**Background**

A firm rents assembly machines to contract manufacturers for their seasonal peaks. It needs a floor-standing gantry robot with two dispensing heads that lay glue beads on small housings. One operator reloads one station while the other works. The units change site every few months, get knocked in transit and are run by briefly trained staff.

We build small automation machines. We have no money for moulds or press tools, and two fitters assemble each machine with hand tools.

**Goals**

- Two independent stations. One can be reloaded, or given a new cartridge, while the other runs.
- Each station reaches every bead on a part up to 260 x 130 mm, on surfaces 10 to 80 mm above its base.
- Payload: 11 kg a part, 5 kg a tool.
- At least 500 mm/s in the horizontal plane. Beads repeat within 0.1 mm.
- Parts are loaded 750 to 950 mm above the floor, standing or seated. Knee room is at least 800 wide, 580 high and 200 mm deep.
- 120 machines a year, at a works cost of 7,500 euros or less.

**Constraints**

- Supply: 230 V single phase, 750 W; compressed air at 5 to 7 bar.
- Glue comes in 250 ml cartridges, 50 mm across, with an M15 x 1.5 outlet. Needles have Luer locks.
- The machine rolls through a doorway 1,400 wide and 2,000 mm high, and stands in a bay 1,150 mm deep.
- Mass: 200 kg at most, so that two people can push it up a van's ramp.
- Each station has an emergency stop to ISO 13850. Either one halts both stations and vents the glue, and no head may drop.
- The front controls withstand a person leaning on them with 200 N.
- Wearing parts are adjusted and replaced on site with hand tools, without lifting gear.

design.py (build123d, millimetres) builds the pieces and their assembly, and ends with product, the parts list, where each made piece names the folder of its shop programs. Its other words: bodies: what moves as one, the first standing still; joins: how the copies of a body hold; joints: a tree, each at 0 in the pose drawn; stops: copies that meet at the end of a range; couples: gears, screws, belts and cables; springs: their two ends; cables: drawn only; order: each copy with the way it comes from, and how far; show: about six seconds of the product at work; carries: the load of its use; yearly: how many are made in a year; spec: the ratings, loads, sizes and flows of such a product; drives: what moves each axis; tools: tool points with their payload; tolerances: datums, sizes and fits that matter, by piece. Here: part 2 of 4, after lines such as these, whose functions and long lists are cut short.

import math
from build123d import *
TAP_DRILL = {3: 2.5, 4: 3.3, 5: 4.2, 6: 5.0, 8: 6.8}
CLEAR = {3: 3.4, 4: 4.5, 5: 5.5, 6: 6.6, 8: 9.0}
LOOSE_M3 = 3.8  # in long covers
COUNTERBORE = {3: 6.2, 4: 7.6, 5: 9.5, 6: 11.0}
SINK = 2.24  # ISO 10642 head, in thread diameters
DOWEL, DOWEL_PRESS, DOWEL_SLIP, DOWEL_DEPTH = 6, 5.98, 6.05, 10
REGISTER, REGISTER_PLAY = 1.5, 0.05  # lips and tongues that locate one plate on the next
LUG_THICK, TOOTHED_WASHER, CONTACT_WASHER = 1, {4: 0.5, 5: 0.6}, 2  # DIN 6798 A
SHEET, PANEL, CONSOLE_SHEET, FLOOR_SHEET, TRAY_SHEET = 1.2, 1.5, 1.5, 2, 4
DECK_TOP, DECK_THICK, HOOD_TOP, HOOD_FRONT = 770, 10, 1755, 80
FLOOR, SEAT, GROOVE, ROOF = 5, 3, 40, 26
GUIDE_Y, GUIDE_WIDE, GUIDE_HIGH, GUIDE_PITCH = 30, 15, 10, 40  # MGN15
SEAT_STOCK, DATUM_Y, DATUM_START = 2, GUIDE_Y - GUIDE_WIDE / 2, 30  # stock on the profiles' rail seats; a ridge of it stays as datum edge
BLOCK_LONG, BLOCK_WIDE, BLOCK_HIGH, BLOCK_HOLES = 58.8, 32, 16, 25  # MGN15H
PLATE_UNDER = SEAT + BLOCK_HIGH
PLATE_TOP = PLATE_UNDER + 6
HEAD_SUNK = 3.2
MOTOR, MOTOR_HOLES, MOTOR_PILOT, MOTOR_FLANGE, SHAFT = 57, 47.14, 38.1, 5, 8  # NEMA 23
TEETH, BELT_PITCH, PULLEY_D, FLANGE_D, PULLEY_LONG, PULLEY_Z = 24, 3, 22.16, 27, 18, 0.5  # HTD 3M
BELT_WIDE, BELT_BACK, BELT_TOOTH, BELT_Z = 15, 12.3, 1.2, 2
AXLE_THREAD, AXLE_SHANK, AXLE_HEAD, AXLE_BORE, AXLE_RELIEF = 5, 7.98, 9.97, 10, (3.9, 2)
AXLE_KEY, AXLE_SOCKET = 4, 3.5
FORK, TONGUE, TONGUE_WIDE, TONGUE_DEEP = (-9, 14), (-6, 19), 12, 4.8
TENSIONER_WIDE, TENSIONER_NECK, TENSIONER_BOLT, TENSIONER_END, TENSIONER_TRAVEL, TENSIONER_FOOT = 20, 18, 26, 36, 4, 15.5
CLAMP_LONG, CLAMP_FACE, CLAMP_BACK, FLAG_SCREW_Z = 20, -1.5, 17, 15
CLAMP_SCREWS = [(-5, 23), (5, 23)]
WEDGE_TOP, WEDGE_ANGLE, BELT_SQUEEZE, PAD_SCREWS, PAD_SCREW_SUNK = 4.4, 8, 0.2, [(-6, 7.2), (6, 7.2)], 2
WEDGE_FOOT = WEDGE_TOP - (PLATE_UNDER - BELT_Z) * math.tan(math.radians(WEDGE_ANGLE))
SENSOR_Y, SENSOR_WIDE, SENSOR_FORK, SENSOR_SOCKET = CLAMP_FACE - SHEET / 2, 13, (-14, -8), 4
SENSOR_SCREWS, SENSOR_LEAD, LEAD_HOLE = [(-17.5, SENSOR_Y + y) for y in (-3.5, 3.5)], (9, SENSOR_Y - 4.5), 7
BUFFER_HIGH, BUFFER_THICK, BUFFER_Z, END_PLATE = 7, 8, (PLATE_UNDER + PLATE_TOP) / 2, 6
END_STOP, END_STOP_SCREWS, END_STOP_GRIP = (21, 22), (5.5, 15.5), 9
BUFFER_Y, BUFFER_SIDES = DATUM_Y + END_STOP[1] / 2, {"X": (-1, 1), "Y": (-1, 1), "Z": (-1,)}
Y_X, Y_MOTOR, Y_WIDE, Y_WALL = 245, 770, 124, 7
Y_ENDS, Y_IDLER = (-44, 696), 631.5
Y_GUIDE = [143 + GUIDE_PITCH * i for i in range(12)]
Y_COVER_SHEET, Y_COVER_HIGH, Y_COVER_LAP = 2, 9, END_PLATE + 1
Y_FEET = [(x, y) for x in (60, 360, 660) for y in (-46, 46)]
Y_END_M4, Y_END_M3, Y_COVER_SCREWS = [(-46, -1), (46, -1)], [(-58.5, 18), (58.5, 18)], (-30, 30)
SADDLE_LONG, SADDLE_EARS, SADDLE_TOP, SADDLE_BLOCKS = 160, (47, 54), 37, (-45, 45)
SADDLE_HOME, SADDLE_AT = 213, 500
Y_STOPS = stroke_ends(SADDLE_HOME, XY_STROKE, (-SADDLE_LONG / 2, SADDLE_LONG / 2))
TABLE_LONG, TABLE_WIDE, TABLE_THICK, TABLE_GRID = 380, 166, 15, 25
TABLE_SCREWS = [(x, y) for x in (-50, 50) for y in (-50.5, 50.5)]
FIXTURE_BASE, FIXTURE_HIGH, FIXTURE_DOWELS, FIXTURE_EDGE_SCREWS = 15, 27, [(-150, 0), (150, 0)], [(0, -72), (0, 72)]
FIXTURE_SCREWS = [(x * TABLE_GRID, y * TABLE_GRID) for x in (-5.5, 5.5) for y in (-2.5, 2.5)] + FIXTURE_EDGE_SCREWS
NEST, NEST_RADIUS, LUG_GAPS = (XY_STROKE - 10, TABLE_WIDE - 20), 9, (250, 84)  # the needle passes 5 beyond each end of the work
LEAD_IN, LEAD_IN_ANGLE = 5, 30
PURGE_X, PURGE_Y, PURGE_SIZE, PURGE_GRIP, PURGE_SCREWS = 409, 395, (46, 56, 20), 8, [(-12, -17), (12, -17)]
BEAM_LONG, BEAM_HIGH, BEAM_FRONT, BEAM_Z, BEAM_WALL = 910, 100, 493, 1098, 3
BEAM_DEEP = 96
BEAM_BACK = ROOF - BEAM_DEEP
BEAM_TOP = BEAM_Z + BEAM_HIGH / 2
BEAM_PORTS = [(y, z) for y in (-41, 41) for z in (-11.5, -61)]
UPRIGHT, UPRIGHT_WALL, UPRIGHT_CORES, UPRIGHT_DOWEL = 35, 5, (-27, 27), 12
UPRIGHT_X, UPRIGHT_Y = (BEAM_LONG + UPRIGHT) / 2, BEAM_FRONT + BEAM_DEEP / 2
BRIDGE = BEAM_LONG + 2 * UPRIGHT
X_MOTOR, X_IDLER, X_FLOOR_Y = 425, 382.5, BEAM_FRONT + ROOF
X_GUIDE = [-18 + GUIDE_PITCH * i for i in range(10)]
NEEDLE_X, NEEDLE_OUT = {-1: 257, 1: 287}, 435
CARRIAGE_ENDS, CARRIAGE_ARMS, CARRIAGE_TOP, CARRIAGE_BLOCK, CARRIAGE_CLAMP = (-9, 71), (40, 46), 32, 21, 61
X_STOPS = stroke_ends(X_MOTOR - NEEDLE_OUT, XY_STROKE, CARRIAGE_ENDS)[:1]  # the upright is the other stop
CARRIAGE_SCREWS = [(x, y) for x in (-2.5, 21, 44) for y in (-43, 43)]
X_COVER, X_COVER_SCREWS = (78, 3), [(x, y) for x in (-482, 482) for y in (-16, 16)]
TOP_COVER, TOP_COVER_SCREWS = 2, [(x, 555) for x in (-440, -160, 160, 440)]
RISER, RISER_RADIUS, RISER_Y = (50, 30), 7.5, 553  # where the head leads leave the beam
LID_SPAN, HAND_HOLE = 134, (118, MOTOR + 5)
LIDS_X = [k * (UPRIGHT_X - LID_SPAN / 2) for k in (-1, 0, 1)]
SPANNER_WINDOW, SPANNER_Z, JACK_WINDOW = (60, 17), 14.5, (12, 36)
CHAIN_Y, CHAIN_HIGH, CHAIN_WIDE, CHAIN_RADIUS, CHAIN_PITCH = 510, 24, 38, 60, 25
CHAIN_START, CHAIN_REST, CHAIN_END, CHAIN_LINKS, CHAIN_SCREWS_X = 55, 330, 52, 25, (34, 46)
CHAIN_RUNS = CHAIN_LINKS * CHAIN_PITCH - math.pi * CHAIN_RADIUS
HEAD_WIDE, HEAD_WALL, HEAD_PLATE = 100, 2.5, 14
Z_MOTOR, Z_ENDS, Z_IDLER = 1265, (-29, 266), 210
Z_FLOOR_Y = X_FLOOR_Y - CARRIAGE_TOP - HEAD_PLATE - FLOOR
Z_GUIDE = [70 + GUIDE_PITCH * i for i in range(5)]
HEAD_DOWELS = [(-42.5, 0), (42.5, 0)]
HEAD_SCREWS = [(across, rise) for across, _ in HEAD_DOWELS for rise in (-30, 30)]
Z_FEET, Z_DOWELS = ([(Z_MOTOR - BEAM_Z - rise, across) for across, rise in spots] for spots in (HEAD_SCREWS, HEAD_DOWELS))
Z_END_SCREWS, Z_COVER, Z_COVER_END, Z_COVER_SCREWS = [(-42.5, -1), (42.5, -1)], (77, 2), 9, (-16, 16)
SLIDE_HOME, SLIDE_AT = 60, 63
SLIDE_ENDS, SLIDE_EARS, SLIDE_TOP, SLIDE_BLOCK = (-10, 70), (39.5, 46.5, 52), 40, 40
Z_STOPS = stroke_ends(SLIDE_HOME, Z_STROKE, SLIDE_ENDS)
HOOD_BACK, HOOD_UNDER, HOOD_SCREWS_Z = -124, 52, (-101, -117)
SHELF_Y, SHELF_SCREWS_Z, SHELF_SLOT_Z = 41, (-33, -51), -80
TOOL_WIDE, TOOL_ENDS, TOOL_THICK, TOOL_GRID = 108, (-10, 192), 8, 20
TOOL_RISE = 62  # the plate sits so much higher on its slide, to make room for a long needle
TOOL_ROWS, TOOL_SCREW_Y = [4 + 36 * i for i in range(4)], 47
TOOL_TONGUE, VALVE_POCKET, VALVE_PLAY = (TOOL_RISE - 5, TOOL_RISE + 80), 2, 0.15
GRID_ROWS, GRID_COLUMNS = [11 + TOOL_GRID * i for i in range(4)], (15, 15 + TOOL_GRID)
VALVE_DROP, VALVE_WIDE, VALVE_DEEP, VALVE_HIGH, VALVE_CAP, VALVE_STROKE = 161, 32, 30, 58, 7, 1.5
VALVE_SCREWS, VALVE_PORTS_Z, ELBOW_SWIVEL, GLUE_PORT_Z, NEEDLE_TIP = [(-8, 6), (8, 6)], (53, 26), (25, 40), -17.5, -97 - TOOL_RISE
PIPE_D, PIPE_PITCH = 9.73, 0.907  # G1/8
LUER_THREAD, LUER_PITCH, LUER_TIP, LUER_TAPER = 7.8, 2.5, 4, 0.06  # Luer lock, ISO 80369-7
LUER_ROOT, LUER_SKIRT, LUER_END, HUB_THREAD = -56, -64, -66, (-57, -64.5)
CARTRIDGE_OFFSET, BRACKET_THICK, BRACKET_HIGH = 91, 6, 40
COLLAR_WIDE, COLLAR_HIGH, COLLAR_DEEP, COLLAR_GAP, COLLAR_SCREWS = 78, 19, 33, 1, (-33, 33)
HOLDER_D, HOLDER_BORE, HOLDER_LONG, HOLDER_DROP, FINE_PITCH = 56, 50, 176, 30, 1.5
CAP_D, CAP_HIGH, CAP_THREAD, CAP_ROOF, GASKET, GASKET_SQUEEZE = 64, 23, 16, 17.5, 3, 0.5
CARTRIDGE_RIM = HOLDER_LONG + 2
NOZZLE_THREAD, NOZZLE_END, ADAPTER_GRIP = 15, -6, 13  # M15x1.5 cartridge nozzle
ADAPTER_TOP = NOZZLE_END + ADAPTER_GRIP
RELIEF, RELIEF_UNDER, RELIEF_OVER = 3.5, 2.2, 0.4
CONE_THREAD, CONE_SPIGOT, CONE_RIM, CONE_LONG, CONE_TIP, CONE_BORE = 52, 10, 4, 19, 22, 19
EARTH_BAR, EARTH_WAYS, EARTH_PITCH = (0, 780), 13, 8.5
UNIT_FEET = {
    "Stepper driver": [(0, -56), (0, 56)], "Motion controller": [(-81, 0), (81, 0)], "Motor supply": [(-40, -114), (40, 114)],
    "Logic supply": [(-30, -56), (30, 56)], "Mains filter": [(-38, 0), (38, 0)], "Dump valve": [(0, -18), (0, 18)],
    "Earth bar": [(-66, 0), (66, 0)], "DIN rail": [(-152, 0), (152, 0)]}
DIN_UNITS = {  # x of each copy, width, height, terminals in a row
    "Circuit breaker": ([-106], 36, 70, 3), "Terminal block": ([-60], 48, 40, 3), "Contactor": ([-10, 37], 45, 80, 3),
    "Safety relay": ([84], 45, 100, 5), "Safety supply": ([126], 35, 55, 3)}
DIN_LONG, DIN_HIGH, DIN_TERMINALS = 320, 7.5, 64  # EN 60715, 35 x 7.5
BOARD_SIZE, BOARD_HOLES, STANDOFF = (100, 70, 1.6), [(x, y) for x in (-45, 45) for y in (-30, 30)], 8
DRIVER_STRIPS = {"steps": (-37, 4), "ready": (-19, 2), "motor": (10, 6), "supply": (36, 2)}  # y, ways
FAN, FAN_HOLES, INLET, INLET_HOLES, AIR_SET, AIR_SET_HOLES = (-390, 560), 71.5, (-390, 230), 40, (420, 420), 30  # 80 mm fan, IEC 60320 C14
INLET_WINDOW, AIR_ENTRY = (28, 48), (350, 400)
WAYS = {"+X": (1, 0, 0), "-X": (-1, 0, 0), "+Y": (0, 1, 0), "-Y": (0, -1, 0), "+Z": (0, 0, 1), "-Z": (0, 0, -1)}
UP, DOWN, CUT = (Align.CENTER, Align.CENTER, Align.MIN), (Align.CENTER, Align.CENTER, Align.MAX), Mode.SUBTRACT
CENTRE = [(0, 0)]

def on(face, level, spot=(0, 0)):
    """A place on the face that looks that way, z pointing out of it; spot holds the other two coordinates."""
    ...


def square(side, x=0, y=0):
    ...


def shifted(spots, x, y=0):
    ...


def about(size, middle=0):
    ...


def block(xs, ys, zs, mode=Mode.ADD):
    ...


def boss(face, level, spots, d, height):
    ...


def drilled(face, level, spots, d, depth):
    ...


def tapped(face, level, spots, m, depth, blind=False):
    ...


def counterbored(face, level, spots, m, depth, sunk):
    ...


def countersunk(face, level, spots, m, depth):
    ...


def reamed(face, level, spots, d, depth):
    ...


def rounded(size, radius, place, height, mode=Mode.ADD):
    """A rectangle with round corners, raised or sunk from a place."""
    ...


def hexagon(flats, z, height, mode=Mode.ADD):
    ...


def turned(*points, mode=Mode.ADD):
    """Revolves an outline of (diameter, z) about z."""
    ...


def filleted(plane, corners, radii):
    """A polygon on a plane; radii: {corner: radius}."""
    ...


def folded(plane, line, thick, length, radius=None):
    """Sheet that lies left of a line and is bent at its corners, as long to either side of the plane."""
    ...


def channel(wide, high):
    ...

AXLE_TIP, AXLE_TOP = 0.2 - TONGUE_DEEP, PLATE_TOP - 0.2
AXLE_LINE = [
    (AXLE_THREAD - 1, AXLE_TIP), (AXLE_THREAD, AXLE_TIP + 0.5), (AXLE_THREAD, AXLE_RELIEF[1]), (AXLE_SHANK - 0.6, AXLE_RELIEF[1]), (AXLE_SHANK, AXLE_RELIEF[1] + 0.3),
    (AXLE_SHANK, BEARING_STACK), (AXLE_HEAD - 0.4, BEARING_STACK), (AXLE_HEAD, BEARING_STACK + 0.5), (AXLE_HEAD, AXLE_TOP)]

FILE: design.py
def make_idler_axle():
    """A shoulder screw: it slips through the bearings, clamps their inner rings and spacers, and its head lies in the fork's upper arm."""
    with BuildPart() as piece:
        turned((0, AXLE_TIP), *AXLE_LINE, (0, AXLE_TOP))
        turned((AXLE_RELIEF[0], 0), (AXLE_THREAD, 0), (AXLE_THREAD, AXLE_RELIEF[1]), AXLE_RELIEF, mode=CUT)
        drilled("+Z", AXLE_TOP, CENTRE, AXLE_KEY - 0.1, AXLE_SOCKET + 1.5)
        hexagon(AXLE_KEY, AXLE_TOP, -AXLE_SOCKET, CUT)
    return piece.part


def ring(bore, d, high):
    with BuildPart() as piece:
        Cylinder(d / 2, high, align=UP)
        Hole(bore / 2)
    return piece.part


def tongue(spot, length=0, width=0, depth=TONGUE_DEEP, mode=Mode.ADD):
    """The tensioner's lower arm, or its slot in an axis' floor, which is so much longer and wider."""
    with BuildSketch() as outline, Locations(spot):
        SlotOverall(TONGUE[1] - TONGUE[0] + length, TONGUE_WIDE + width)
    extrude(outline.sketch, -depth, mode=mode)


def tensioner_blank():
    with BuildPart() as piece:
        block((FORK[0], TENSIONER_END), about(TENSIONER_WIDE), (0, PLATE_TOP))
        block((TENSIONER_NECK, TENSIONER_END), about(TENSIONER_WIDE), (TENSIONER_FOOT, PLATE_TOP), CUT)
        tongue((sum(TONGUE) / 2, 0))
        with BuildSketch(), Locations((TENSIONER_BOLT, 0)):
            SlotCenterToCenter(TENSIONER_TRAVEL, CLEAR[5])
        extrude(amount=TENSIONER_FOOT, mode=CUT)
    return piece.part


def make_tensioner():
    """A fork that holds the axle at both ends. With the axle out, the idler slides in and out with the belt round it."""
    blank = tensioner_blank()
    with BuildPart() as piece:
        add(blank)
        block(FORK, about(TENSIONER_WIDE), (0, PLATE_UNDER), CUT)
        reamed("+Z", PLATE_TOP, CENTRE, AXLE_BORE, PLATE_TOP - PLATE_UNDER)
        tapped("+Z", 0, CENTRE, AXLE_THREAD, TONGUE_DEEP)
        tapped("+X", TENSIONER_END, [(0, TENSIONER_FOOT / 2)], 4, 8)  # jack screw, whose tip bears on the bolt
    return piece.part


def belt(centres):
    """The belt's back and cords, without its teeth"""
    with BuildPart() as piece:
        with BuildSketch(Plane.XY.offset(BELT_Z)), Locations((centres / 2, 0)):
            SlotCenterToCenter(centres, 2 * BELT_BACK)
            SlotCenterToCenter(centres, PULLEY_D, mode=CUT)
        extrude(amount=BELT_WIDE)
    return piece.part


def wedge_face(corner):
    """Cuts away what lies between the slanted face that clamp and pad share, and this corner."""
    outline = filleted(Plane.YZ, [(WEDGE_FOOT, BELT_Z), corner, (WEDGE_TOP, PLATE_UNDER)], {})
    extrude(outline, CLAMP_LONG / 2, both=True, mode=CUT)


def belt_clamp_blank():
    along = about(CLAMP_LONG)
    with BuildPart() as piece:
        block(along, (CLAMP_FACE, CLAMP_BACK), (BELT_Z, PLATE_TOP))
        block(along, (CLAMP_BACK, 28), (PLATE_UNDER - 5, PLATE_UNDER))
        block(along, (WEDGE_TOP, BELT_BACK), (BELT_Z, PLATE_UNDER), CUT)
        tapped("+Z", PLATE_UNDER, CLAMP_SCREWS, 3, 5)
        drilled("+Z", PLATE_TOP, PAD_SCREWS, LOOSE_M3, PLATE_TOP - PLATE_UNDER)
        drilled("+Z", PLATE_TOP, PAD_SCREWS, LOOSE_M3 + 3, PAD_SCREW_SUNK)
    return piece.part


def make_belt_clamp():
    blank = belt_clamp_blank()
    with BuildPart() as piece:
        add(blank)
        wedge_face((WEDGE_TOP, BELT_Z))
        tapped("-Y", CLAMP_FACE, [(x, FLAG_SCREW_Z) for x, _ in CLAMP_SCREWS], 3, WEDGE_TOP - CLAMP_FACE)
    return piece.part


def belt_pad_blank():
    roots, tips, height = PULLEY_D / 2 - BELT_TOOTH, PULLEY_D / 2 + BELT_SQUEEZE, (BELT_Z, PLATE_UNDER)
    with BuildPart() as piece:
        block(about(CLAMP_LONG), (WEDGE_FOOT, tips), height)
        with GridLocations(BELT_PITCH, 0, 6, 1):
            block(about(2.1), (roots, tips), height, CUT)
    return piece.part


def make_belt_pad():
    """A wedge with ribs between the belt's teeth. Two screws from above draw it up; it seats before the ribs can cut the belt."""
    blank = belt_pad_blank()
    with BuildPart() as piece:
        add(blank)
        wedge_face((WEDGE_FOOT, PLATE_UNDER))
        tapped("+Z", PLATE_UNDER, PAD_SCREWS, 3, 10, blind=True)
    return piece.part


def make_home_flag():
    end, tip = CLAMP_LONG / 2, sum(SENSOR_FORK) / 2 - CLAMP_LONG / 2
    with BuildPart() as piece:
        rounded((end - tip, 12), 1, Pos((end + tip) / 2, 12.5), SHEET)
        drilled("-Z", 0, [(x, FLAG_SCREW_Z) for x, _ in CLAMP_SCREWS], CLEAR[3], SHEET)
    return piece.part


def make_home_sensor():
    """x = 0 is where the belt clamp's end stands when the flag cuts the light. The fork is clear of overtravel and squeezed buffers."""
    with BuildPart() as piece:
        block((SENSOR_FORK[0] - 7, SENSOR_FORK[1]), about(SENSOR_WIDE, SENSOR_Y), (0, 2))
        block(SENSOR_FORK, about(SENSOR_WIDE, SENSOR_Y), (0, 13))
        block(SENSOR_FORK, about(5, SENSOR_Y), (5, 13), CUT)
        block((SENSOR_FORK[1], SENSOR_FORK[1] + SENSOR_SOCKET), about(4, SENSOR_LEAD[1]), (7, 13))  # JST GH socket, whose plug passes the lead's hole
        drilled("+Z", 2, SENSOR_SCREWS, CLEAR[3], 2)
    return piece.part


def make_cable_bush():
    """Its slit, by which it goes round the lead, is shut"""
    lip = LEAD_HOLE + 1.4
    with BuildPart() as piece:
        turned((3.2, 1), (lip, 1), (lip, 0), (LEAD_HOLE, 0), (LEAD_HOLE, -FLOOR), (lip, -FLOOR), (LEAD_HOLE - 1, -FLOOR - 2), (3.2, -FLOOR - 2))
    return piece.part


def guide_section(play):
    """MGN15 rail with its two raceways."""
    with BuildSketch(Plane.YZ) as section:
        Rectangle(GUIDE_WIDE + 2 * play, GUIDE_HIGH + play, align=(Align.CENTER, Align.MIN))
        with Locations(*[(y, 7) for y in about(GUIDE_WIDE)]):
            Rectangle(2.4 - 2 * play, 2.4 - 2 * play, mode=CUT)
    return section.sketch


def guide_rail(holes, beyond=10):
    spots = [(x, 0) for x in holes]
    with BuildPart() as piece:
        extrude(Pos(holes[0] - beyond, 0) * guide_section(0), holes[-1] - holes[0] + 2 * beyond)
        drilled("+Z", GUIDE_HIGH, spots, 3.5, GUIDE_HIGH)
        drilled("+Z", GUIDE_HIGH, spots, 6, 4.5)
    return piece.part


def make_guide_block():
    with BuildPart() as piece:
        block(about(43.4), about(BLOCK_WIDE), (4, BLOCK_HIGH))
        block(about(BLOCK_LONG), about(BLOCK_WIDE - 1), (4, BLOCK_HIGH - 0.5))  # end caps and wipers
        extrude(guide_section(0.03), BLOCK_LONG, both=True, mode=CUT)
        tapped("+Z", BLOCK_HIGH, square(BLOCK_HOLES), 3, 4)
    return piece.part


def axis_floor(idler, home, spot=lambda x, y: (x, y)):
    """Seat of the motor, slot and thread of the tensioner, and the sensor's threads and cable hole."""
    drilled("-Z", -FLOOR, [spot(0, 0)], MOTOR_PILOT + 0.1, FLOOR)
    tapped("-Z", -FLOOR, [spot(*p) for p in square(MOTOR_HOLES)], 4, FLOOR + SEAT)
    tongue(spot(idler + sum(TONGUE) / 2, 0), TENSIONER_TRAVEL, 0.1, FLOOR, CUT)
    tapped("-Z", -FLOOR, [spot(idler + TENSIONER_BOLT, 0)], 5, FLOOR)
    tapped("-Z", -FLOOR, [spot(*p) for p in shifted(SENSOR_SCREWS, home - CLAMP_LONG / 2)], 3, FLOOR)
    drilled("-Z", -FLOOR, [spot(*p) for p in shifted([SENSOR_LEAD], home - CLAMP_LONG / 2)], LEAD_HOLE, FLOOR)


def rail_seats(ends, inside, beside_motors):
    """Mills the floor down to both seats. A ridge stays along each rail as its datum edge, except beside a motor."""
    edge, stock = inside / 2 - 1, (SEAT, SEAT + SEAT_STOCK)
    for k in (-1, 1):
        block(ends, (k * DATUM_Y, k * edge), stock, CUT)
    for along in beside_motors:
        block(along, (-edge, edge), stock, CUT)


def guide_threads(holes, end_stops, sides, spot=lambda x, y: (x, y)):
    tapped("+Z", SEAT, [spot(x, y) for x in holes for y in about(2 * GUIDE_Y)], 3, FLOOR + SEAT)
    tapped("+Z", SEAT, [spot(x + sense * (BUFFER_THICK + u), k * BUFFER_Y) for x, sense in end_stops for k in sides for u in END_STOP_SCREWS], 4, FLOOR + SEAT)


def make_end_stop():
    """Its buffer sticks to x = 0, and the axis' cover rests on its top."""
    high = ROOF - SEAT
    with BuildPart() as piece:
        block((0, END_STOP[0]), about(END_STOP[1]), (0, high))
        counterbored("+Z", high, [(x, 0) for x in END_STOP_SCREWS], 4, high, high - END_STOP_GRIP)
    return piece.part


def block_screws(blocks):
    return [spot for x in blocks for y in about(2 * GUIDE_Y) for spot in square(BLOCK_HOLES, x, y)]


def carriage_holes(blocks, clamp, open_end=0):
    """Screws into the blocks and the belt clamp, and the window for the clamp's head."""
    counterbored("+Z", PLATE_TOP, block_screws(blocks) + shifted(CLAMP_SCREWS, clamp), 3, PLATE_TOP - PLATE_UNDER, HEAD_SUNK)
    window = Pos(clamp + 5 * open_end, (CLAMP_FACE + CLAMP_BACK - 0.5) / 2, PLATE_UNDER)
    rounded((CLAMP_LONG + 5 + 10 * abs(open_end), CLAMP_BACK - CLAMP_FACE + 3.5), 3.5, window, PLATE_TOP - PLATE_UNDER, CUT)


def edge_seats(x):
    """Opens the seats of a block's outer screws to the edge."""
    for spot in [(u, v) for u in about(BLOCK_HOLES, x) for v in about(2 * GUIDE_Y + BLOCK_HOLES + 9)]:
        rounded((9, 16), 3.5, Pos(*spot, PLATE_TOP), -HEAD_SUNK, CUT)


def trough_section(wide, wall):
    with BuildSketch(Plane.YZ) as section:
        for size, level, mode in ((wide, -FLOOR, Mode.ADD), (wide - 2 * wall, SEAT + SEAT_STOCK, CUT), (GROOVE, 0, CUT)):
            with Locations((0, ROOF)):
                Rectangle(size, ROOF - level, align=(Align.CENTER, Align.MAX), mode=mode)
    return section.sketch


# ================================================================ Y axes
def make_y_base():
    with BuildPart() as piece:
        extrude(Pos(Y_ENDS[0], 0) * trough_section(Y_WIDE, Y_WALL), Y_ENDS[1] - Y_ENDS[0])
        rail_seats(Y_ENDS, Y_WIDE - 2 * Y_WALL, [(Y_ENDS[0], DATUM_START)])
        axis_floor(Y_IDLER, SADDLE_HOME)
        guide_threads(Y_GUIDE, Y_STOPS, BUFFER_SIDES["Y"])
        countersunk("+Z", SEAT, Y_FEET, 5, FLOOR + SEAT)
        for face, x in zip(("-X", "+X"), Y_ENDS):
            tapped(face, x, Y_END_M4, 4, 8, blind=True)
            tapped(face, x, Y_END_M3, 3, 7, blind=True)
    return piece.part


def make_y_end_plate():
    with BuildPart() as piece:
        block(about(END_PLATE), about(Y_WIDE), (-FLOOR, ROOF))
        drilled("+X", END_PLATE / 2, Y_END_M4, CLEAR[4], END_PLATE)
        drilled("+X", END_PLATE / 2, Y_END_M3, CLEAR[3], END_PLATE)
        tapped("+Z", ROOF, [(0, y) for y in Y_COVER_SCREWS], 3, 7, blind=True)
    return piece.part


def end_middles(ends):
    return ends[0] - END_PLATE / 2, ends[1] + END_PLATE / 2


def make_y_cover():
    with BuildPart() as piece:
        folded(Plane.YZ.offset(sum(Y_ENDS) / 2), channel(2 * SADDLE_EARS[0] - 3, Y_COVER_HIGH), Y_COVER_SHEET, Y_ENDS[1] - Y_ENDS[0] + 2 * Y_COVER_LAP)
        drilled("-Z", 0, [(x, y) for x in end_middles(Y_ENDS) for y in Y_COVER_SCREWS], LOOSE_M3, Y_COVER_SHEET)
    return piece.part


def make_y_saddle():
    with BuildPart() as piece:
        block(about(SADDLE_LONG), about(2 * SADDLE_EARS[1]), (PLATE_UNDER, SADDLE_TOP))
        block(about(SADDLE_LONG), about(2 * SADDLE_EARS[0]), (PLATE_TOP, SADDLE_TOP), CUT)
        carriage_holes(SADDLE_BLOCKS, 0)
        tapped("+Z", SADDLE_TOP, TABLE_SCREWS, 4, 9, blind=True)
    return piece.part


def make_table():
    with BuildPart() as piece:
        rounded((TABLE_LONG, TABLE_WIDE), 3, Pos(), TABLE_THICK)
        with GridLocations(TABLE_GRID, TABLE_GRID, 12, 6):
            Hole(2.5)  # M5 fixture grid
        tapped("+Z", TABLE_THICK, FIXTURE_EDGE_SCREWS, 5, TABLE_THICK)
        counterbored("+Z", TABLE_THICK, TABLE_SCREWS, 4, TABLE_THICK, 6)
        reamed("+Z", TABLE_THICK, FIXTURE_DOWELS, DOWEL_PRESS, TABLE_THICK)
    return piece.part


def lug_outlines():
    with BuildSketch() as lugs:
        RectangleRounded(TABLE_LONG, TABLE_WIDE, 5)
        Rectangle(TABLE_LONG, LUG_GAPS[1], mode=CUT)
        Rectangle(LUG_GAPS[0], TABLE_WIDE, mode=CUT)
        RectangleRounded(*NEST, NEST_RADIUS, mode=CUT)
    return lugs.sketch


def make_fixture(taper=LEAD_IN_ANGLE):
    """A nest whose four corner lugs locate the work; their tapered tops lead it in."""
    lugs, shoulder = lug_outlines(), FIXTURE_HIGH - LEAD_IN
    with BuildPart() as piece:
        rounded((TABLE_LONG, TABLE_WIDE), 5, Pos(), FIXTURE_BASE)
        extrude(lugs, shoulder)
        extrude(Pos(0, 0, shoulder) * lugs, LEAD_IN, taper=taper)
        drilled("-Z", 0, FIXTURE_SCREWS, CLEAR[6], FIXTURE_BASE)
        drilled("+Z", FIXTURE_BASE, FIXTURE_SCREWS, COUNTERBORE[6], 7)
        reamed("-Z", 0, FIXTURE_DOWELS[:1], DOWEL_SLIP, FIXTURE_BASE)
        with BuildSketch(), Locations(FIXTURE_DOWELS[1]):
            SlotCenterToCenter(3, DOWEL + 0.1)
        extrude(amount=FIXTURE_BASE, mode=CUT)
    return piece.part


def make_purge_block():
    with BuildPart() as piece:
        rounded(PURGE_SIZE[:2], 2, Pos(), PURGE_SIZE[2])
        drilled("+Z", PURGE_SIZE[2], [(0, 9)], 28, 12)  # cup under the needle
        counterbored("+Z", PURGE_SIZE[2], PURGE_SCREWS, 5, PURGE_SIZE[2], PURGE_SIZE[2] - PURGE_GRIP)
    return piece.part


# ================================================================ bridge: the beam's y is up and its z toward the front
X_HOME = X_MOTOR - NEEDLE_OUT + CARRIAGE_CLAMP


def beam_section():
    inner, raw_seat = BEAM_HIGH - 2 * BEAM_WALL, SEAT + SEAT_STOCK
    with BuildSketch(Plane.YZ) as section:
        for high, front, back, mode in ((BEAM_HIGH, ROOF, BEAM_BACK, Mode.ADD), (inner, ROOF, raw_seat, CUT), (GROOVE, raw_seat, 0, CUT), (inner, -FLOOR, BEAM_BACK + BEAM_WALL, CUT)):
            with Locations((0, (front + back) / 2)):
                Rectangle(high, front - back, mode=mode)
        with Locations(*BEAM_PORTS):
            Rectangle(13, 13)
            Circle(TAP_DRILL[6] / 2, mode=CUT)
    return section.sketch


def make_beam():
    top_screws = TOP_COVER_SCREWS + [(k * x, CHAIN_Y) for k in (-1, 1) for x in CHAIN_SCREWS_X]
    with BuildPart() as piece:
        extrude(beam_section(), BEAM_LONG / 2, both=True)
        rail_seats(about(BEAM_LONG), BEAM_HIGH - 2 * BEAM_WALL, [(k * BEAM_LONG / 2, k * (X_MOTOR - DATUM_START)) for k in (-1, 1)])
        for k, face in ((-1, "-X"), (1, "+X")):
            def spot(x, y, k=k):
                return k * (X_MOTOR - x), -k * y

            axis_floor(X_IDLER, X_HOME, spot)
            guide_threads(X_GUIDE, X_STOPS, BUFFER_SIDES["X"], spot)
            tapped(face, k * BEAM_LONG / 2, BEAM_PORTS, 6, 14)
        for x in LIDS_X:
            rounded(HAND_HOLE, 5.5, Pos(x, 0, BEAM_BACK), BEAM_WALL, CUT)  # for the motors, their plugs and the turns of the leads
        tapped("-Z", BEAM_BACK, [(x, 0) for lid in LIDS_X for x in about(LID_SPAN, lid) if abs(x) < BEAM_LONG / 2], 3, BEAM_WALL)
        rounded(SPANNER_WINDOW, 4.5, on("-Y", -BEAM_HIGH / 2, (0, SPANNER_Z)), -BEAM_WALL, CUT)  # both tensioners are locked from below
        rounded(JACK_WINDOW, 5.5, Pos(), -FLOOR, CUT)  # their jack screws are turned through the middle hand hole
        tapped("+Y", BEAM_HIGH / 2, [(x, X_FLOOR_Y - y) for x, y in top_screws], 3, BEAM_WALL)
        rounded(RISER, RISER_RADIUS, on("+Y", BEAM_HIGH / 2, (0, X_FLOOR_Y - RISER_Y)), -BEAM_WALL, CUT)
    return piece.part


def upright_section():
    """Three chambers; the middle one is the cable duct."""
    with BuildSketch() as section:
        RectangleRounded(UPRIGHT, BEAM_DEEP, 1)
        Rectangle(UPRIGHT - 2 * UPRIGHT_WALL, BEAM_DEEP - 2 * BEAM_WALL, mode=CUT)
        with Locations(*[(0, y) for y in UPRIGHT_CORES]):
            Rectangle(UPRIGHT - 2, 12)
            Circle(TAP_DRILL[8] / 2, mode=CUT)
    return section.sketch


def upright():
    """What both uprights share, as the right one has it."""
    middle, inner = BEAM_Z - DECK_TOP, -UPRIGHT / 2
    bolts = [(X_FLOOR_Y - z - UPRIGHT_Y, middle + y) for y, z in BEAM_PORTS]
    with BuildPart() as piece:
        extrude(upright_section(), BEAM_TOP - DECK_TOP)
        tapped("-Z", 0, [(0, y) for y in UPRIGHT_CORES], 8, 20)
        counterbored("+X", -inner, bolts, 6, UPRIGHT, UPRIGHT_WALL)
        rounded((20, 34), 5.5, on("-X", inner, (7.5, middle - 30)), -UPRIGHT_WALL, CUT)  # cable way into the beam
        tapped("-Y", -BEAM_DEEP / 2, [(x - UPRIGHT_X, middle + y) for x, y in X_COVER_SCREWS[2:]], 3, BEAM_WALL)
        tapped("+Y", BEAM_DEEP / 2, [(0, middle)], 3, BEAM_WALL)
    return piece.part


def make_right_upright():
    """Its round dowel hole places the bridge."""
    body, dowel = upright(), (UPRIGHT_DOWEL, UPRIGHT_CORES[0])
    with BuildPart() as piece:
        add(body)
        reamed("-Z", 0, [dowel], DOWEL_SLIP, DOWEL_DEPTH)
        with Locations((*dowel, DOWEL_DEPTH)):
            Cone(DOWEL_SLIP / 2, 0.2, 1.6, align=UP, mode=CUT)  # the drill's point
    return piece.part


def make_left_upright():
    """Its dowel slot runs along the beam: it squares the bridge, whatever the beam's length."""
    body = upright()
    with BuildPart() as piece:
        add(body)
        mirror(about=Plane.YZ, mode=Mode.REPLACE)
        with BuildSketch(Plane(on("-X", -UPRIGHT / 2, (UPRIGHT_CORES[0], 0)))):
            SlotOverall(2 * DOWEL_DEPTH + 2, DOWEL_SLIP, rotation=90)
        extrude(amount=-DOWEL_DEPTH, mode=CUT)
    return piece.part


def slotted(spots, depth):
    with BuildSketch() as slots, Locations(*spots):
        SlotCenterToCenter(1.5, LOOSE_M3)
    extrude(slots.sketch, depth, mode=CUT)


def make_beam_front_cover():
    """Stays on for upkeep: the rails are oiled through the gaps along it, and the belts tensioned through the beam's back and underside."""
    with BuildPart() as piece:
        rounded((BRIDGE, X_COVER[0]), 1.5, Pos(), X_COVER[1])
        slotted(X_COVER_SCREWS, X_COVER[1])
    return piece.part


def make_beam_top_cover():
    """Also the tray of both cable chains."""
    with BuildPart() as piece:
        rounded((BRIDGE, BEAM_DEEP + X_COVER[1]), 1.5, Pos(0, UPRIGHT_Y - X_COVER[1] / 2), TOP_COVER)
        slotted(TOP_COVER_SCREWS, TOP_COVER)
        drilled("-Z", 0, [(k * x, CHAIN_Y) for k in (-1, 1) for x in CHAIN_SCREWS_X], CLEAR[4], TOP_COVER)
        rounded(RISER, RISER_RADIUS, Pos(0, RISER_Y), TOP_COVER, CUT)
    return piece.part


def make_riser_grommet():
    wall = TOP_COVER + BEAM_WALL
    with BuildPart() as piece:
        for grown, z, high, mode in ((2, 0, 1.5, Mode.ADD), (0, 0, -wall, Mode.ADD), (0.6, -wall, -1.5, Mode.ADD), (-2, 1.5, -wall - 3, CUT)):
            rounded([size + 2 * grown for size in RISER], RISER_RADIUS + grown, Pos(0, 0, z), high, mode)
    return piece.part


def make_motor_lid():
    with BuildPart() as piece:
        rounded((LID_SPAN + 20, HAND_HOLE[1] + 14), 3, Pos(), SHEET)
        slotted([(x, 0) for x in about(LID_SPAN)], SHEET)
    return piece.part


def make_x_carriage():
    """x = 0 is behind the needle; two arms reach round the front cover."""
    with BuildPart() as piece:
        block(CARRIAGE_ENDS, about(2 * CARRIAGE_ARMS[1]), (PLATE_UNDER, CARRIAGE_TOP))
        block(CARRIAGE_ENDS, about(2 * CARRIAGE_ARMS[0]), (PLATE_TOP, CARRIAGE_TOP), CUT)
        for xs in [(HEAD_WIDE / 2, CARRIAGE_ENDS[1])] + [about(9, x) for x in about(BLOCK_HOLES, CARRIAGE_BLOCK)]:
            block(xs, about(BEAM_HIGH), (PLATE_TOP, CARRIAGE_TOP), CUT)
        carriage_holes([CARRIAGE_BLOCK], CARRIAGE_CLAMP, open_end=1)
        edge_seats(CARRIAGE_BLOCK)
        tapped("+Z", CARRIAGE_TOP, CARRIAGE_SCREWS, 3, 7.5, blind=True)
    return piece.part


def chain_bend(k):
    """How far from the middle the chain's bend begins."""
    return (CHAIN_RUNS + CHAIN_START + NEEDLE_X[k] + CHAIN_END) / 2


def chain_links(line):
    """Hollow links along a line; x runs outward, and z = 0 is the middle of the lower run."""
    links = round(line.length / CHAIN_PITCH)
    with BuildSketch(Plane.YZ.offset((line @ 0).X)) as section:
        Rectangle(CHAIN_WIDE, CHAIN_HIGH)
        Rectangle(CHAIN_WIDE - 7, CHAIN_HIGH - 6, mode=CUT)
    sweep(section.sketch, Plane.XZ * line)
    pins = [Location(Plane(line @ (i / links), x_dir=line % (i / links), z_dir=WAYS["+Z"])) for i in range(1, links)]
    with BuildSketch(Plane.XZ) as gaps, Locations(*pins), GridLocations(0, CHAIN_HIGH, 1, 2):
        Rectangle(2, 14)
    extrude(gaps.sketch, CHAIN_WIDE / 2, both=True, mode=CUT)


def make_chain_fixed_run():
    """The links that never leave the tray, with the fixed end bracket; its comb, to which the leads are tied, is plain"""
    with BuildLine() as path:
        Line((CHAIN_START, 0), (CHAIN_REST, 0))
    with BuildPart() as piece:
        chain_links(path.wire())
        block((CHAIN_SCREWS_X[0] - 7, CHAIN_START), about(CHAIN_WIDE), (-CHAIN_HIGH / 2, 3 - CHAIN_HIGH / 2))
        for k, face in ((-1, "-Y"), (1, "+Y")):
            block((CHAIN_START - 15, CHAIN_START), (k * (CHAIN_WIDE / 2 - 3.5), k * CHAIN_WIDE / 2), about(CHAIN_HIGH))  # the bracket's cheeks
            boss(face, k * CHAIN_WIDE / 2, [(CHAIN_START - 8, 0)], 8, 1)  # and its pivots
        drilled("-Z", -CHAIN_HIGH / 2, [(x, 0) for x in CHAIN_SCREWS_X], CLEAR[3], 3)
    return piece.part


def cable_chain(k):
    """The links that roll, with the moving end bracket; its tie comb and brass inserts are plain"""
    bend, end, rise = chain_bend(k), NEEDLE_X[k] + CHAIN_END, 2 * CHAIN_RADIUS
    with BuildLine() as path:
        Line((CHAIN_REST, 0), (bend, 0))
        ThreePointArc((bend, 0), (bend + CHAIN_RADIUS, CHAIN_RADIUS), (bend, rise))
        Line((bend, rise), (end, rise))
    with BuildPart() as piece:
        chain_links(path.wire())
        block((NEEDLE_X[k] + SHELF_Y - 6, end), about(CHAIN_WIDE), (rise + CHAIN_HIGH / 2 - 6, rise + CHAIN_HIGH / 2))
        tapped("+Z", rise + CHAIN_HIGH / 2, chain_threads(k), 4, 6)
    return piece.part


def chain_threads(k):
    return [(NEEDLE_X[k] + SHELF_Y, Z_FLOOR_Y - z - CHAIN_Y) for z in SHELF_SCREWS_Z]


# ================================================================ heads: x is down, z toward the front
def make_head_plate():
    """Two lips lie over the carriage's arms, and two dowels square the Z base"""
    under, high = Pos(0, 0, -REGISTER), HEAD_PLATE + REGISTER
    with BuildPart() as piece:
        rounded((HEAD_WIDE, BEAM_HIGH), 2, under, high)
        rounded((64, 60), 9, under, high, CUT)
        block(about(HEAD_WIDE), about(2 * CARRIAGE_ARMS[1] + REGISTER_PLAY), (-REGISTER, 0), CUT)
        counterbored("+Z", HEAD_PLATE, CARRIAGE_SCREWS, 3, HEAD_PLATE, 4)
        tapped("+Z", HEAD_PLATE, HEAD_SCREWS, 4, 10, blind=True)
        reamed("+Z", HEAD_PLATE, HEAD_DOWELS, DOWEL_PRESS, HEAD_PLATE)
    return piece.part


def make_z_base():
    with BuildPart() as piece:
        extrude(Pos(Z_ENDS[0], 0) * trough_section(HEAD_WIDE, HEAD_WALL), Z_ENDS[1] - Z_ENDS[0])
        rail_seats(Z_ENDS, HEAD_WIDE - 2 * HEAD_WALL, [(Z_ENDS[0], DATUM_START)])
        axis_floor(Z_IDLER, SLIDE_HOME)
        guide_threads(Z_GUIDE, Z_STOPS, BUFFER_SIDES["Z"])
        drilled("+Z", SEAT, Z_DOWELS, DOWEL_SLIP, FLOOR + SEAT)
        counterbored("+Z", SEAT, Z_FEET, 4, FLOOR + SEAT, 4.4)
        for face, x in zip(("-X", "+X"), Z_ENDS):
            tapped(face, x, Z_END_SCREWS, 4, 8, blind=True)
    return piece.part


def z_end_plate(face, back):
    block(about(END_PLATE), about(HEAD_WIDE), (back, ROOF))
    countersunk(face, WAYS[face][0] * END_PLATE / 2, Z_END_SCREWS, 4, END_PLATE)
    tapped("+Z", ROOF, [(0, y) for y in Z_COVER_SCREWS], 3, 7, blind=True)


def make_z_bottom_plate():
    with BuildPart() as piece:
        z_end_plate("+X", -FLOOR - 2)
    return piece.part


def make_z_top_plate():
    """Runs back over the motor, and carries the chain's end, the solenoid valve and the hood."""
    with BuildPart() as piece:
        z_end_plate("-X", HOOD_BACK)
        for k, face in ((-1, "-Y"), (1, "+Y")):
            countersunk("-X", -END_PLATE / 2, [(k * SHELF_Y, z) for z in SHELF_SCREWS_Z], 4, END_PLATE)
            rounded((11, 30), 4.5, on("-X", -END_PLATE / 2, (k * (SHELF_Y - 1), SHELF_SLOT_Z)), -END_PLATE, CUT)  # air tubes
            tapped(face, k * HEAD_WIDE / 2, [(0, z) for z in HOOD_SCREWS_Z], 3, 6, blind=True)
    return piece.part


def make_z_cover():
    """As wide as the head at both ends; between them the slide's ears pass it."""
    length, middle = Z_ENDS[1] - Z_ENDS[0] + 2 * END_PLATE + 2, sum(Z_ENDS) / 2
    with BuildPart() as piece:
        rounded((length, HEAD_WIDE), 1.5, Pos(middle, 0), Z_COVER[1])
        for y in about(HEAD_WIDE):
            rounded((length - 2 * Z_COVER_END, HEAD_WIDE - Z_COVER[0]), 3, Pos(middle, y), Z_COVER[1], CUT)
        drilled("-Z", 0, [(x, y) for x in end_middles(Z_ENDS) for y in Z_COVER_SCREWS], CLEAR[3], Z_COVER[1])
    return piece.part


def make_motor_hood():
    top, side, front, back = Z_ENDS[0] - END_PLATE, HEAD_WIDE / 2 + SHEET, -FLOOR - 1, HOOD_BACK - 0.3 - SHEET
    with BuildPart() as piece:
        folded(Plane.XY.offset((front + back + 4) / 2), [(top, -side), (HOOD_UNDER, -side), (HOOD_UNDER, side), (top, side)], SHEET, front - back - 4)
        folded(Plane.XZ, [(top, back), (HOOD_UNDER, back), (HOOD_UNDER, front)], SHEET, 2 * side - 8)
        block((top, Z_ENDS[0] + CHAIN_HIGH + 2), about(2 * side), (Z_FLOOR_Y - CHAIN_Y - CHAIN_WIDE / 2 - 2, front), CUT)  # the chain's way in
        block(about(2 * SHEET, HOOD_UNDER), about(14, SENSOR_LEAD[1]), (front - 16, front), CUT)  # the sensor's lead
        drilled("+Y", side, [(top + END_PLATE / 2, z) for z in HOOD_SCREWS_Z], CLEAR[3], 2 * side)
    return piece.part


def make_z_slide():
    """x = 0 is the middle of its belt clamp; two ears pass the cover and spread under the tool plate."""
    inner, neck, outer = SLIDE_EARS
    with BuildPart() as piece:
        block(SLIDE_ENDS, about(2 * neck), (PLATE_UNDER, SLIDE_TOP))
        block(SLIDE_ENDS, about(2 * outer), (ROOF + 1, SLIDE_TOP))
        block(SLIDE_ENDS, about(2 * inner), (PLATE_TOP, SLIDE_TOP), CUT)
        for x in about(BLOCK_HOLES, SLIDE_BLOCK):
            block(about(9, x), about(2 * outer), (PLATE_TOP, SLIDE_TOP), CUT)
        rounded((78, 22), 4.5, Pos(SLIDE_ENDS[1], 0, PLATE_UNDER), PLATE_TOP, CUT)  # passes the tensioner
        carriage_holes([SLIDE_BLOCK], 0, open_end=-1)
        edge_seats(SLIDE_BLOCK)
        tapped("+Z", SLIDE_TOP, [(x, y) for x in TOOL_ROWS[:2] for y in about(2 * TOOL_SCREW_Y)], 4, 8, blind=True)
    return piece.part

def make_tool_plate():
    """Its tongue lies between the slide's ears. The valve sits between the flanks of a pocket, against its upper end."""
    seat = VALVE_HIGH + VALVE_CAP
    with BuildPart() as piece:
        rounded((TOOL_ENDS[1] - TOOL_ENDS[0], TOOL_WIDE), 3, Pos(sum(TOOL_ENDS) / 2, 0), TOOL_THICK)
        block(TOOL_TONGUE, about(2 * SLIDE_EARS[0] - REGISTER_PLAY), (-REGISTER, 0))
        rounded((2 * seat, VALVE_WIDE + VALVE_PLAY), 2.5, Pos(VALVE_DROP, 0, TOOL_THICK), -VALVE_POCKET, CUT)
        counterbored("+Z", TOOL_THICK, [(x + TOOL_RISE, y) for x in TOOL_ROWS for y in about(2 * TOOL_SCREW_Y)], 4, TOOL_THICK, 4.4)
        tapped("+Z", TOOL_THICK, [(x, k * y) for x in GRID_ROWS for y in GRID_COLUMNS for k in (-1, 1)], 4, TOOL_THICK + REGISTER)
        tapped("-Z", 0, [(VALVE_DROP - rise, y) for y, rise in VALVE_SCREWS], 3, TOOL_THICK)
    return piece.part


BRACKET_HOLES = [(x, y) for x in GRID_ROWS[:2] for y in GRID_COLUMNS]
BRACKET_COLLAR_HOLES = [(GRID_ROWS[0], CARTRIDGE_OFFSET + y) for y in COLLAR_SCREWS]


def make_cartridge_bracket():
    near, far = GRID_COLUMNS[0] - 8, CARTRIDGE_OFFSET + COLLAR_WIDE / 2
    with BuildPart() as piece:
        rounded((BRACKET_HIGH, far - near), 3, Pos(sum(GRID_ROWS[:2]) / 2, (near + far) / 2, -BRACKET_THICK / 2), BRACKET_THICK)
        drilled("+Z", BRACKET_THICK / 2, BRACKET_HOLES + BRACKET_COLLAR_HOLES, CLEAR[4], BRACKET_THICK)
    return piece.part


def collar_half():
    block(about(COLLAR_WIDE), (COLLAR_GAP, COLLAR_DEEP), about(COLLAR_HIGH))
    Cylinder(HOLDER_D / 2, COLLAR_HIGH, mode=CUT)


def make_cartridge_saddle():
    with BuildPart() as piece:
        collar_half()
        for face, y in (("-Y", COLLAR_GAP), ("+Y", COLLAR_DEEP)):
            tapped(face, y, [(x, 0) for x in COLLAR_SCREWS], 4, 9, blind=True)
    return piece.part


def make_cartridge_clamp():
    with BuildPart() as piece:
        collar_half()
        counterbored("+Y", COLLAR_DEEP, [(x, 0) for x in COLLAR_SCREWS], 4, COLLAR_DEEP, 6)
    return piece.part


# ================================================================ glue: z is up
def make_holder_tube():
    """M56x1.5 outside for the cap, M52x1.5 inside for the cone."""
    root, run_out = HOLDER_D - RELIEF_UNDER, HOLDER_LONG - CAP_THREAD
    with BuildPart() as piece:
        turned((CONE_THREAD, 0), (HOLDER_D, 0), (HOLDER_D, run_out), (root, run_out), (root, run_out + RELIEF), (HOLDER_D, run_out + RELIEF),
               (HOLDER_D, HOLDER_LONG - 1), (HOLDER_D - 2, HOLDER_LONG), (HOLDER_BORE, HOLDER_LONG), (HOLDER_BORE, CONE_SPIGOT + RELIEF),
               (CONE_THREAD + RELIEF_OVER, CONE_SPIGOT + RELIEF), (CONE_THREAD + RELIEF_OVER, CONE_SPIGOT), (CONE_THREAD, CONE_SPIGOT))
    return piece.part


def make_holder_cone():
    root = CONE_THREAD - RELIEF_UNDER
    with BuildPart() as piece:
        turned((CONE_BORE, -CONE_LONG), (CONE_TIP, -CONE_LONG), (HOLDER_D, -CONE_RIM), (HOLDER_D, 0), (root, 0), (root, RELIEF), (CONE_THREAD, RELIEF),
               (CONE_THREAD, CONE_SPIGOT - 1), (CONE_THREAD - 2, CONE_SPIGOT), (CONE_BORE, CONE_SPIGOT))
    return piece.part


def make_holder_cap():
    """Its rim is knurled; the gasket snaps into the relief behind the thread."""
    with BuildPart() as piece:
        turned((HOLDER_D, 0), (CAP_D - 1, 0), (CAP_D, 0.5), (CAP_D, CAP_HIGH - 1), (CAP_D - 2, CAP_HIGH), (0, CAP_HIGH),
               (0, CAP_ROOF), (HOLDER_D + RELIEF_OVER, CAP_ROOF), (HOLDER_D + RELIEF_OVER, CAP_ROOF - RELIEF), (HOLDER_D, CAP_ROOF - RELIEF))
        tapped("+Z", CAP_HIGH, CENTRE, 5, CAP_HIGH - CAP_ROOF)  # M5 air port
    return piece.part


CARTRIDGE_D, CARTRIDGE_BORE = 49.8, 47.6  # the short form of the 50 mm cartridge
SPOUT, SPOUT_D = -42, 12.6


def make_cartridge():
    with BuildPart() as piece:
        turned((9, NOZZLE_END), (NOZZLE_THREAD, NOZZLE_END), (NOZZLE_THREAD, CONE_SPIGOT), (CARTRIDGE_D, CONE_SPIGOT), (CARTRIDGE_D, CARTRIDGE_RIM),
               (CARTRIDGE_BORE, CARTRIDGE_RIM), (CARTRIDGE_BORE, CONE_SPIGOT + 2), (9, CONE_SPIGOT + 2))
    return piece.part


def make_cartridge_adapter():
    """Seals on the nozzle's end, and passes the cone's bore with the glue fitting on."""
    d = CONE_BORE - 0.5
    with BuildPart() as piece:
        turned((6, SPOUT), (SPOUT_D, SPOUT), (SPOUT_D, -CONE_LONG), (d, 3 - CONE_LONG), (d, ADAPTER_TOP), (6, ADAPTER_TOP))
        drilled("+Z", ADAPTER_TOP, CENTRE, NOZZLE_THREAD, ADAPTER_GRIP)
        drilled("-Z", SPOUT, CENTRE, PIPE_D, 8)
    return piece.part


def make_cartridge_plunger():
    with BuildPart() as piece:
        boss("+Z", HOLDER_LONG - 20, CENTRE, CARTRIDGE_BORE, 16)
        drilled("+Z", HOLDER_LONG - 4, CENTRE, CARTRIDGE_BORE - 3, 14)
    return piece.part


def fitting(thread, flats, tube, stud):
    with BuildPart() as piece:
        hexagon(flats, 0, 5)
        boss("+Z", 5, CENTRE, flats - 1, 10)
        boss("-Z", 0, CENTRE, thread, stud)
        drilled("+Z", 15, CENTRE, tube, 9)
        Hole(tube / 2 - 1)
    return piece.part


def make_air_elbow():
    with BuildPart() as piece:
        boss("-Z", 0, CENTRE, 5, 3.5)
        boss("+Z", 0, CENTRE, 10, 15)
        boss("+Y", 0, [(0, 9)], 9, 14)
        drilled("-Z", -3.5, CENTRE, 2, 13)
        drilled("+Y", 14, [(0, 9)], 4, 15)
    return piece.part


def make_valve_cylinder():
    with BuildPart() as piece:
        Box(VALVE_WIDE, VALVE_DEEP, VALVE_HIGH, align=UP)
        fillet(piece.edges().filter_by(Axis.Z).group_by(Axis.Y)[0], 3)
        chamfer(piece.edges().filter_by(Axis.Z).group_by(Axis.Y)[-1], 0.4)
        turned((0, 0), (4.06, 0), (4.06, 12), (12, 12), (12, 30), (20, 30), (20, VALVE_HIGH), (0, VALVE_HIGH), mode=CUT)
        drilled("-Y", -VALVE_DEEP / 2, VALVE_SCREWS, 3.5, VALVE_DEEP)
        tapped("-Y", -VALVE_DEEP / 2, [(0, z) for z in VALVE_PORTS_Z], 5, 4.5)
        drilled("-Y", -VALVE_DEEP / 2, [(0, z) for z in VALVE_PORTS_Z], 2, VALVE_DEEP / 2)
    return piece.part


def make_valve_cap():
    """With the suck-back knob, whose stem stops the piston."""
    with BuildPart() as piece:
        rounded((VALVE_WIDE - 4, VALVE_DEEP - 2), 3, Pos(0, 0, VALVE_HIGH), VALVE_CAP)
        turned((0, 48), (6, 48), (6, 65), (14, 65), (14, 76), (20, 76), (20, 84), (12, 84), (12, 88), (18, 88), (18, 99), (16, 100), (0, 100))
    return piece.part


def make_valve_seal_body():
    with BuildPart() as piece:
        rounded((VALVE_WIDE - 2, VALVE_DEEP - 2), 3, Pos(), -9)
        Hole(2.03)
    return piece.part


def make_valve_chamber():
    with BuildPart() as piece:
        rounded((28, 28), 3, Pos(0, 0, -9), -17)
        Hole(2.03)
        drilled("+Z", -13, CENTRE, 8, 9)
        drilled("+X", 14, [(0, GLUE_PORT_Z)], PIPE_D, 8)
        drilled("+X", 14, [(0, GLUE_PORT_Z)], 4, 14)
    return piece.part


def luer(z):
    """A point of the Luer cone."""
    return LUER_TIP + LUER_TAPER * (z - LUER_END), z


def make_valve_outlet():
    with BuildPart() as piece:
        rounded((26, 26), 3, Pos(0, 0, -26), -10)
        turned((0, -36), (17, -36), (17, -54), (12, -56), (12, LUER_SKIRT), (LUER_THREAD, LUER_SKIRT), (LUER_THREAD, LUER_ROOT),
               luer(LUER_ROOT), luer(LUER_END), (0, LUER_END))
        drilled("+Z", -26, CENTRE, 9, 8)
        drilled("-Z", LUER_END, CENTRE, 2.5, -LUER_END)
    return piece.part


def make_valve_spool():
    with BuildPart() as piece:
        turned((0, -28.5), (6, -28.5), (6, -26), (2, -26), (2, -15), (4, -15), (4, 12 + VALVE_STROKE), (8, 12 + VALVE_STROKE),
               (8, 40), (19.94, 40), (19.94, 48), (0, 48))
    return piece.part


def make_needle():
    """Its hub screws into the outlet's skirt, which draws it onto the cone."""
    top, collar = HUB_THREAD
    with BuildPart() as piece:
        turned(luer(top), (LUER_THREAD, top), (LUER_THREAD, collar), (10, collar), (5, -82), (1.8, -83), (1.8, NEEDLE_TIP), (1.3, NEEDLE_TIP), (1.3, -76), luer(LUER_END - 1))
    return piece.part


def make_solenoid_valve():
    """Hangs under the top plate: x is down from it."""
    with BuildPart() as piece:
        block((0, 27), about(17), (-95, -26))
        block((2, 25), about(16), (-118, -95))  # coil
        block((25, 29), about(10), about(8, -107))  # keyed socket
        tapped("-X", 0, [(0, z) for z in SHELF_SCREWS_Z], 4, 8)
        drilled("-X", 0, [(0, z) for z in about(14, SHELF_SLOT_Z)], 4, 8)
        drilled("+X", 27, [(0, SHELF_SLOT_Z)], 4, 8)
    return piece.part


# ================================================================ cabinet
def unit_case(name, size):
    """A bought unit's case; its feet, or the brackets sold with it, are plain lugs"""
    Box(*size, align=UP)
    for x, y in UNIT_FEET[name]:
        block(about(14, x), about(14, y), (0, 2))
    drilled("+Z", 2, UNIT_FEET[name], CLEAR[4], 2)


def terminal_row(x, y, z, ways, along_x=True):
    """A keyed plug-in terminal strip, 5 mm pitch."""
    with Locations(Pos(x, y, z) * Rot(0, 0, 0 if along_x else 90)):
        Box(5 * ways + 2, 9, 8, align=UP)
        with Locations((0, 0, 8)), GridLocations(5, 0, ways, 1):
            Box(3, 3, 3, align=DOWN, mode=CUT)


def make_stepper_driver():
    with BuildPart() as piece:
        unit_case("Stepper driver", (34, 98, 68))
        for z in range(10, 64, 9):
            block((9, 17), about(98), (z, z + 5), CUT)  # fins
        for y, ways in DRIVER_STRIPS.values():
            terminal_row(0, y, 68, ways, along_x=False)
    return piece.part


def make_motion_controller():
    with BuildPart() as piece:
        unit_case("Motion controller", (150, 110, 30))
        for y in about(90):
            terminal_row(0, y, 30, 20)
    return piece.part


def supply(name, size):
    with BuildPart() as piece:
        unit_case(name, size)
        for y in about(size[1] - 14):
            terminal_row(0, y, size[2], 8)
        with Locations((0, 0, size[2])), GridLocations(10, 0, 7, 1):
            Box(4, size[1] / 2, 1, align=DOWN, mode=CUT)  # vents
    return piece.part


def make_mains_filter():
    with BuildPart() as piece:
        unit_case("Mains filter", (64, 50, 30))
        for x in about(44):
            terminal_row(x, 0, 30, 3, along_x=False)
    return piece.part


def make_dump_valve():
    with BuildPart() as piece:
        unit_case("Dump valve", (90, 24, 35))
        block((-75, -45), about(22), (3, 35))  # coil
        boss("+Z", 35, [(x, 0) for x in (-32, 0, 32)], 11, 8)
    return piece.part


def make_din_rail():
    with BuildPart() as piece:
        block(about(DIN_LONG), about(27), (0, DIN_HIGH))
        block(about(DIN_LONG), about(35), (DIN_HIGH - 1, DIN_HIGH))
        block(about(DIN_LONG), about(25), (1, DIN_HIGH), CUT)
        drilled("-Z", 0, UNIT_FEET["DIN rail"], CLEAR[4], 1)
    return piece.part


def din_unit(name):
    _, wide, high, ways = DIN_UNITS[name]
    with BuildPart() as piece:
        block(about(wide), about(80), (-4, high - 15))
        block(about(wide), about(45), (0, high))
        block(about(wide), about(35), (-1, 0), CUT)
        block(about(wide), about(34), (-4, -1), CUT)  # hooks under the rail's lips
        with Locations((0, 0, high - 15)), GridLocations(wide / ways, DIN_TERMINALS, ways, 2):
            Cylinder(2.25, 4, align=DOWN, mode=CUT)
    return piece.part


def make_terminal_board():
    with BuildPart() as piece:
        Box(*BOARD_SIZE, align=UP)
        drilled("-Z", 0, BOARD_HOLES, 3.2, BOARD_SIZE[2])
    return piece.part


def pillar(flats, high, stud):
    with BuildPart() as piece:
        hexagon(flats, 0, high)
        boss("-Z", 0, CENTRE, 3, stud)
        tapped("+Z", high, CENTRE, 3, high - 0.4)
    return piece.part


def earth_lug(m):
    with BuildPart() as piece:
        Cylinder(m + 0.5, LUG_THICK, align=UP)
        block((0, 9), about(4), (0, LUG_THICK))
        block((8, 16), about(4), (0, 4))
        Hole(m / 2 + 0.15)
    return piece.part


def make_earth_bar():
    with BuildPart() as piece:
        unit_case("Earth bar", ((EARTH_WAYS + 1) * EARTH_PITCH, 9, 12))
        with Locations((0, 0, 12)), GridLocations(EARTH_PITCH, 0, EARTH_WAYS, 1):
            Hole(2, 6)
    return piece.part


def make_pressure_gauge():
    with BuildPart() as piece:
        turned((0, -12), (22, -12), (22, 0), (42, 0), (42, 22), (38, 22), (38, 21), (0, 21))
    return piece.part


def make_fan():
    with BuildPart() as piece:
        rounded((80, 80), 4, Pos(), 25)
        Hole(38)
        boss("+Z", 3, CENTRE, 32, 22)
        with Locations((0, 0, 14)), PolarLocations(26.5, 7):
            Box(24, 18, 1.2, rotation=(50, 0, 0))
        drilled("-Z", 0, square(FAN_HOLES), CLEAR[4], 25)
    return piece.part


def make_mains_inlet():
    with BuildPart() as piece:
        rounded((50, INLET_WINDOW[1] + 6), 4, Pos(), 5)
        rounded([size - 0.6 for size in INLET_WINDOW], 2, Pos(0, 0, -2), 30)
        block(about(24), (-21, -5), (-2, 14), CUT)
        for x, y in ((-7, -15), (0, -11), (7, -15)):
            block(about(2, x), about(4, y), (1, 14))
        block(about(20), (-3, 5), (-2.6, -2))  # fuse drawer
        block(about(19), (8, 21), (-6, -2))  # main switch
        drilled("-Z", 0, [(x, 0) for x in about(INLET_HOLES)], CLEAR[3], 5)
    return piece.part


def make_filter_regulator():
    """With its shut-off cock; y is up and z away from the panel."""
    with BuildPart() as piece:
        block(about(44), (-40, 8), (0, 44))
        boss("+Y", 8, [(0, 24)], 30, 40)
        boss("-Y", -40, [(0, 24)], 34, 65)
        boss("+Z", 44, [(0, -18)], 40, 16)
        boss("+X", -42, [(-20, 24)], 14, 84)
        tapped("-Z", 0, [(x, 0) for x in about(AIR_SET_HOLES)], 4, 9)
    return piece.part


def make_air_regulator():
    with BuildPart() as piece:
        block(about(36), about(36), (0, 40))
        boss("-Z", 0, CENTRE, 22, 10)
        boss("-Z", -10, CENTRE, 20, 24)
        boss("-Y", -18, [(x, 20) for x in about(18)], 10, 8)
    return piece.part


# ================================================================ standard screws
CAP_HEAD, BUTTON_HEAD = {3: 5.5, 4: 7, 5: 8.5, 6: 10, 8: 13}, {3: 5.7, 4: 7.6, 5: 9.5}
HEX_HEAD = {4: (7, 2.8), 5: (8, 3.5), 8: (13, 5.3)}
CAP_KEY, SMALL_KEY = {3: 2.5, 4: 3, 5: 4, 6: 5, 8: 6}, {3: 2, 4: 2.5, 5: 3, 8: 5}


def cap_screw(m, length):
    with BuildPart() as piece:
        turned((0, -length), (m, -length), (m, 0), (CAP_HEAD[m], 0), (CAP_HEAD[m], m), (0, m))
        hexagon(CAP_KEY[m], m, -0.55 * m, CUT)
    return piece.part


def button_screw(m, length):
    head, high = BUTTON_HEAD[m], 0.55 * m
    with BuildPart() as piece:
        turned((0, -length), (m, -length), (m, 0), (head, 0), (0.9 * head, 0.4 * high), (0.45 * head, high), (0, high))
        hexagon(SMALL_KEY[m], high, -0.35 * m, CUT)
    return piece.part


def sunk_screw(m, length):
    with BuildPart() as piece:
        turned((0, -length), (m, -length), (m, (1 - SINK) * m / 2), (SINK * m, 0), (0, 0))
        hexagon(SMALL_KEY[m], 0, -0.44 * m, CUT)
    return piece.part


def set_screw(m, length):
    with BuildPart() as piece:
        turned((0, -length), (0.77 * m, -length), (m, 0.12 * m - length), (m, 0), (0, 0))
        hexagon(m / 2, 0, -m / 2, CUT)
    return piece.part


def hex_bolt(m, length):
    with BuildPart() as piece:
        boss("-Z", 0, CENTRE, m, length)
        hexagon(HEX_HEAD[m][0], 0, HEX_HEAD[m][1])
    return piece.part


def make_dowel():
    with BuildPart() as piece:
        Cylinder(DOWEL / 2, 16, align=UP)
        chamfer(piece.edges().filter_by(GeomType.CIRCLE), 0.6)
    return piece.part


def make_buffer_pad():
    with BuildPart() as piece:
        Box(END_STOP[1], BUFFER_HIGH, BUFFER_THICK, align=DOWN)
    return piece.part
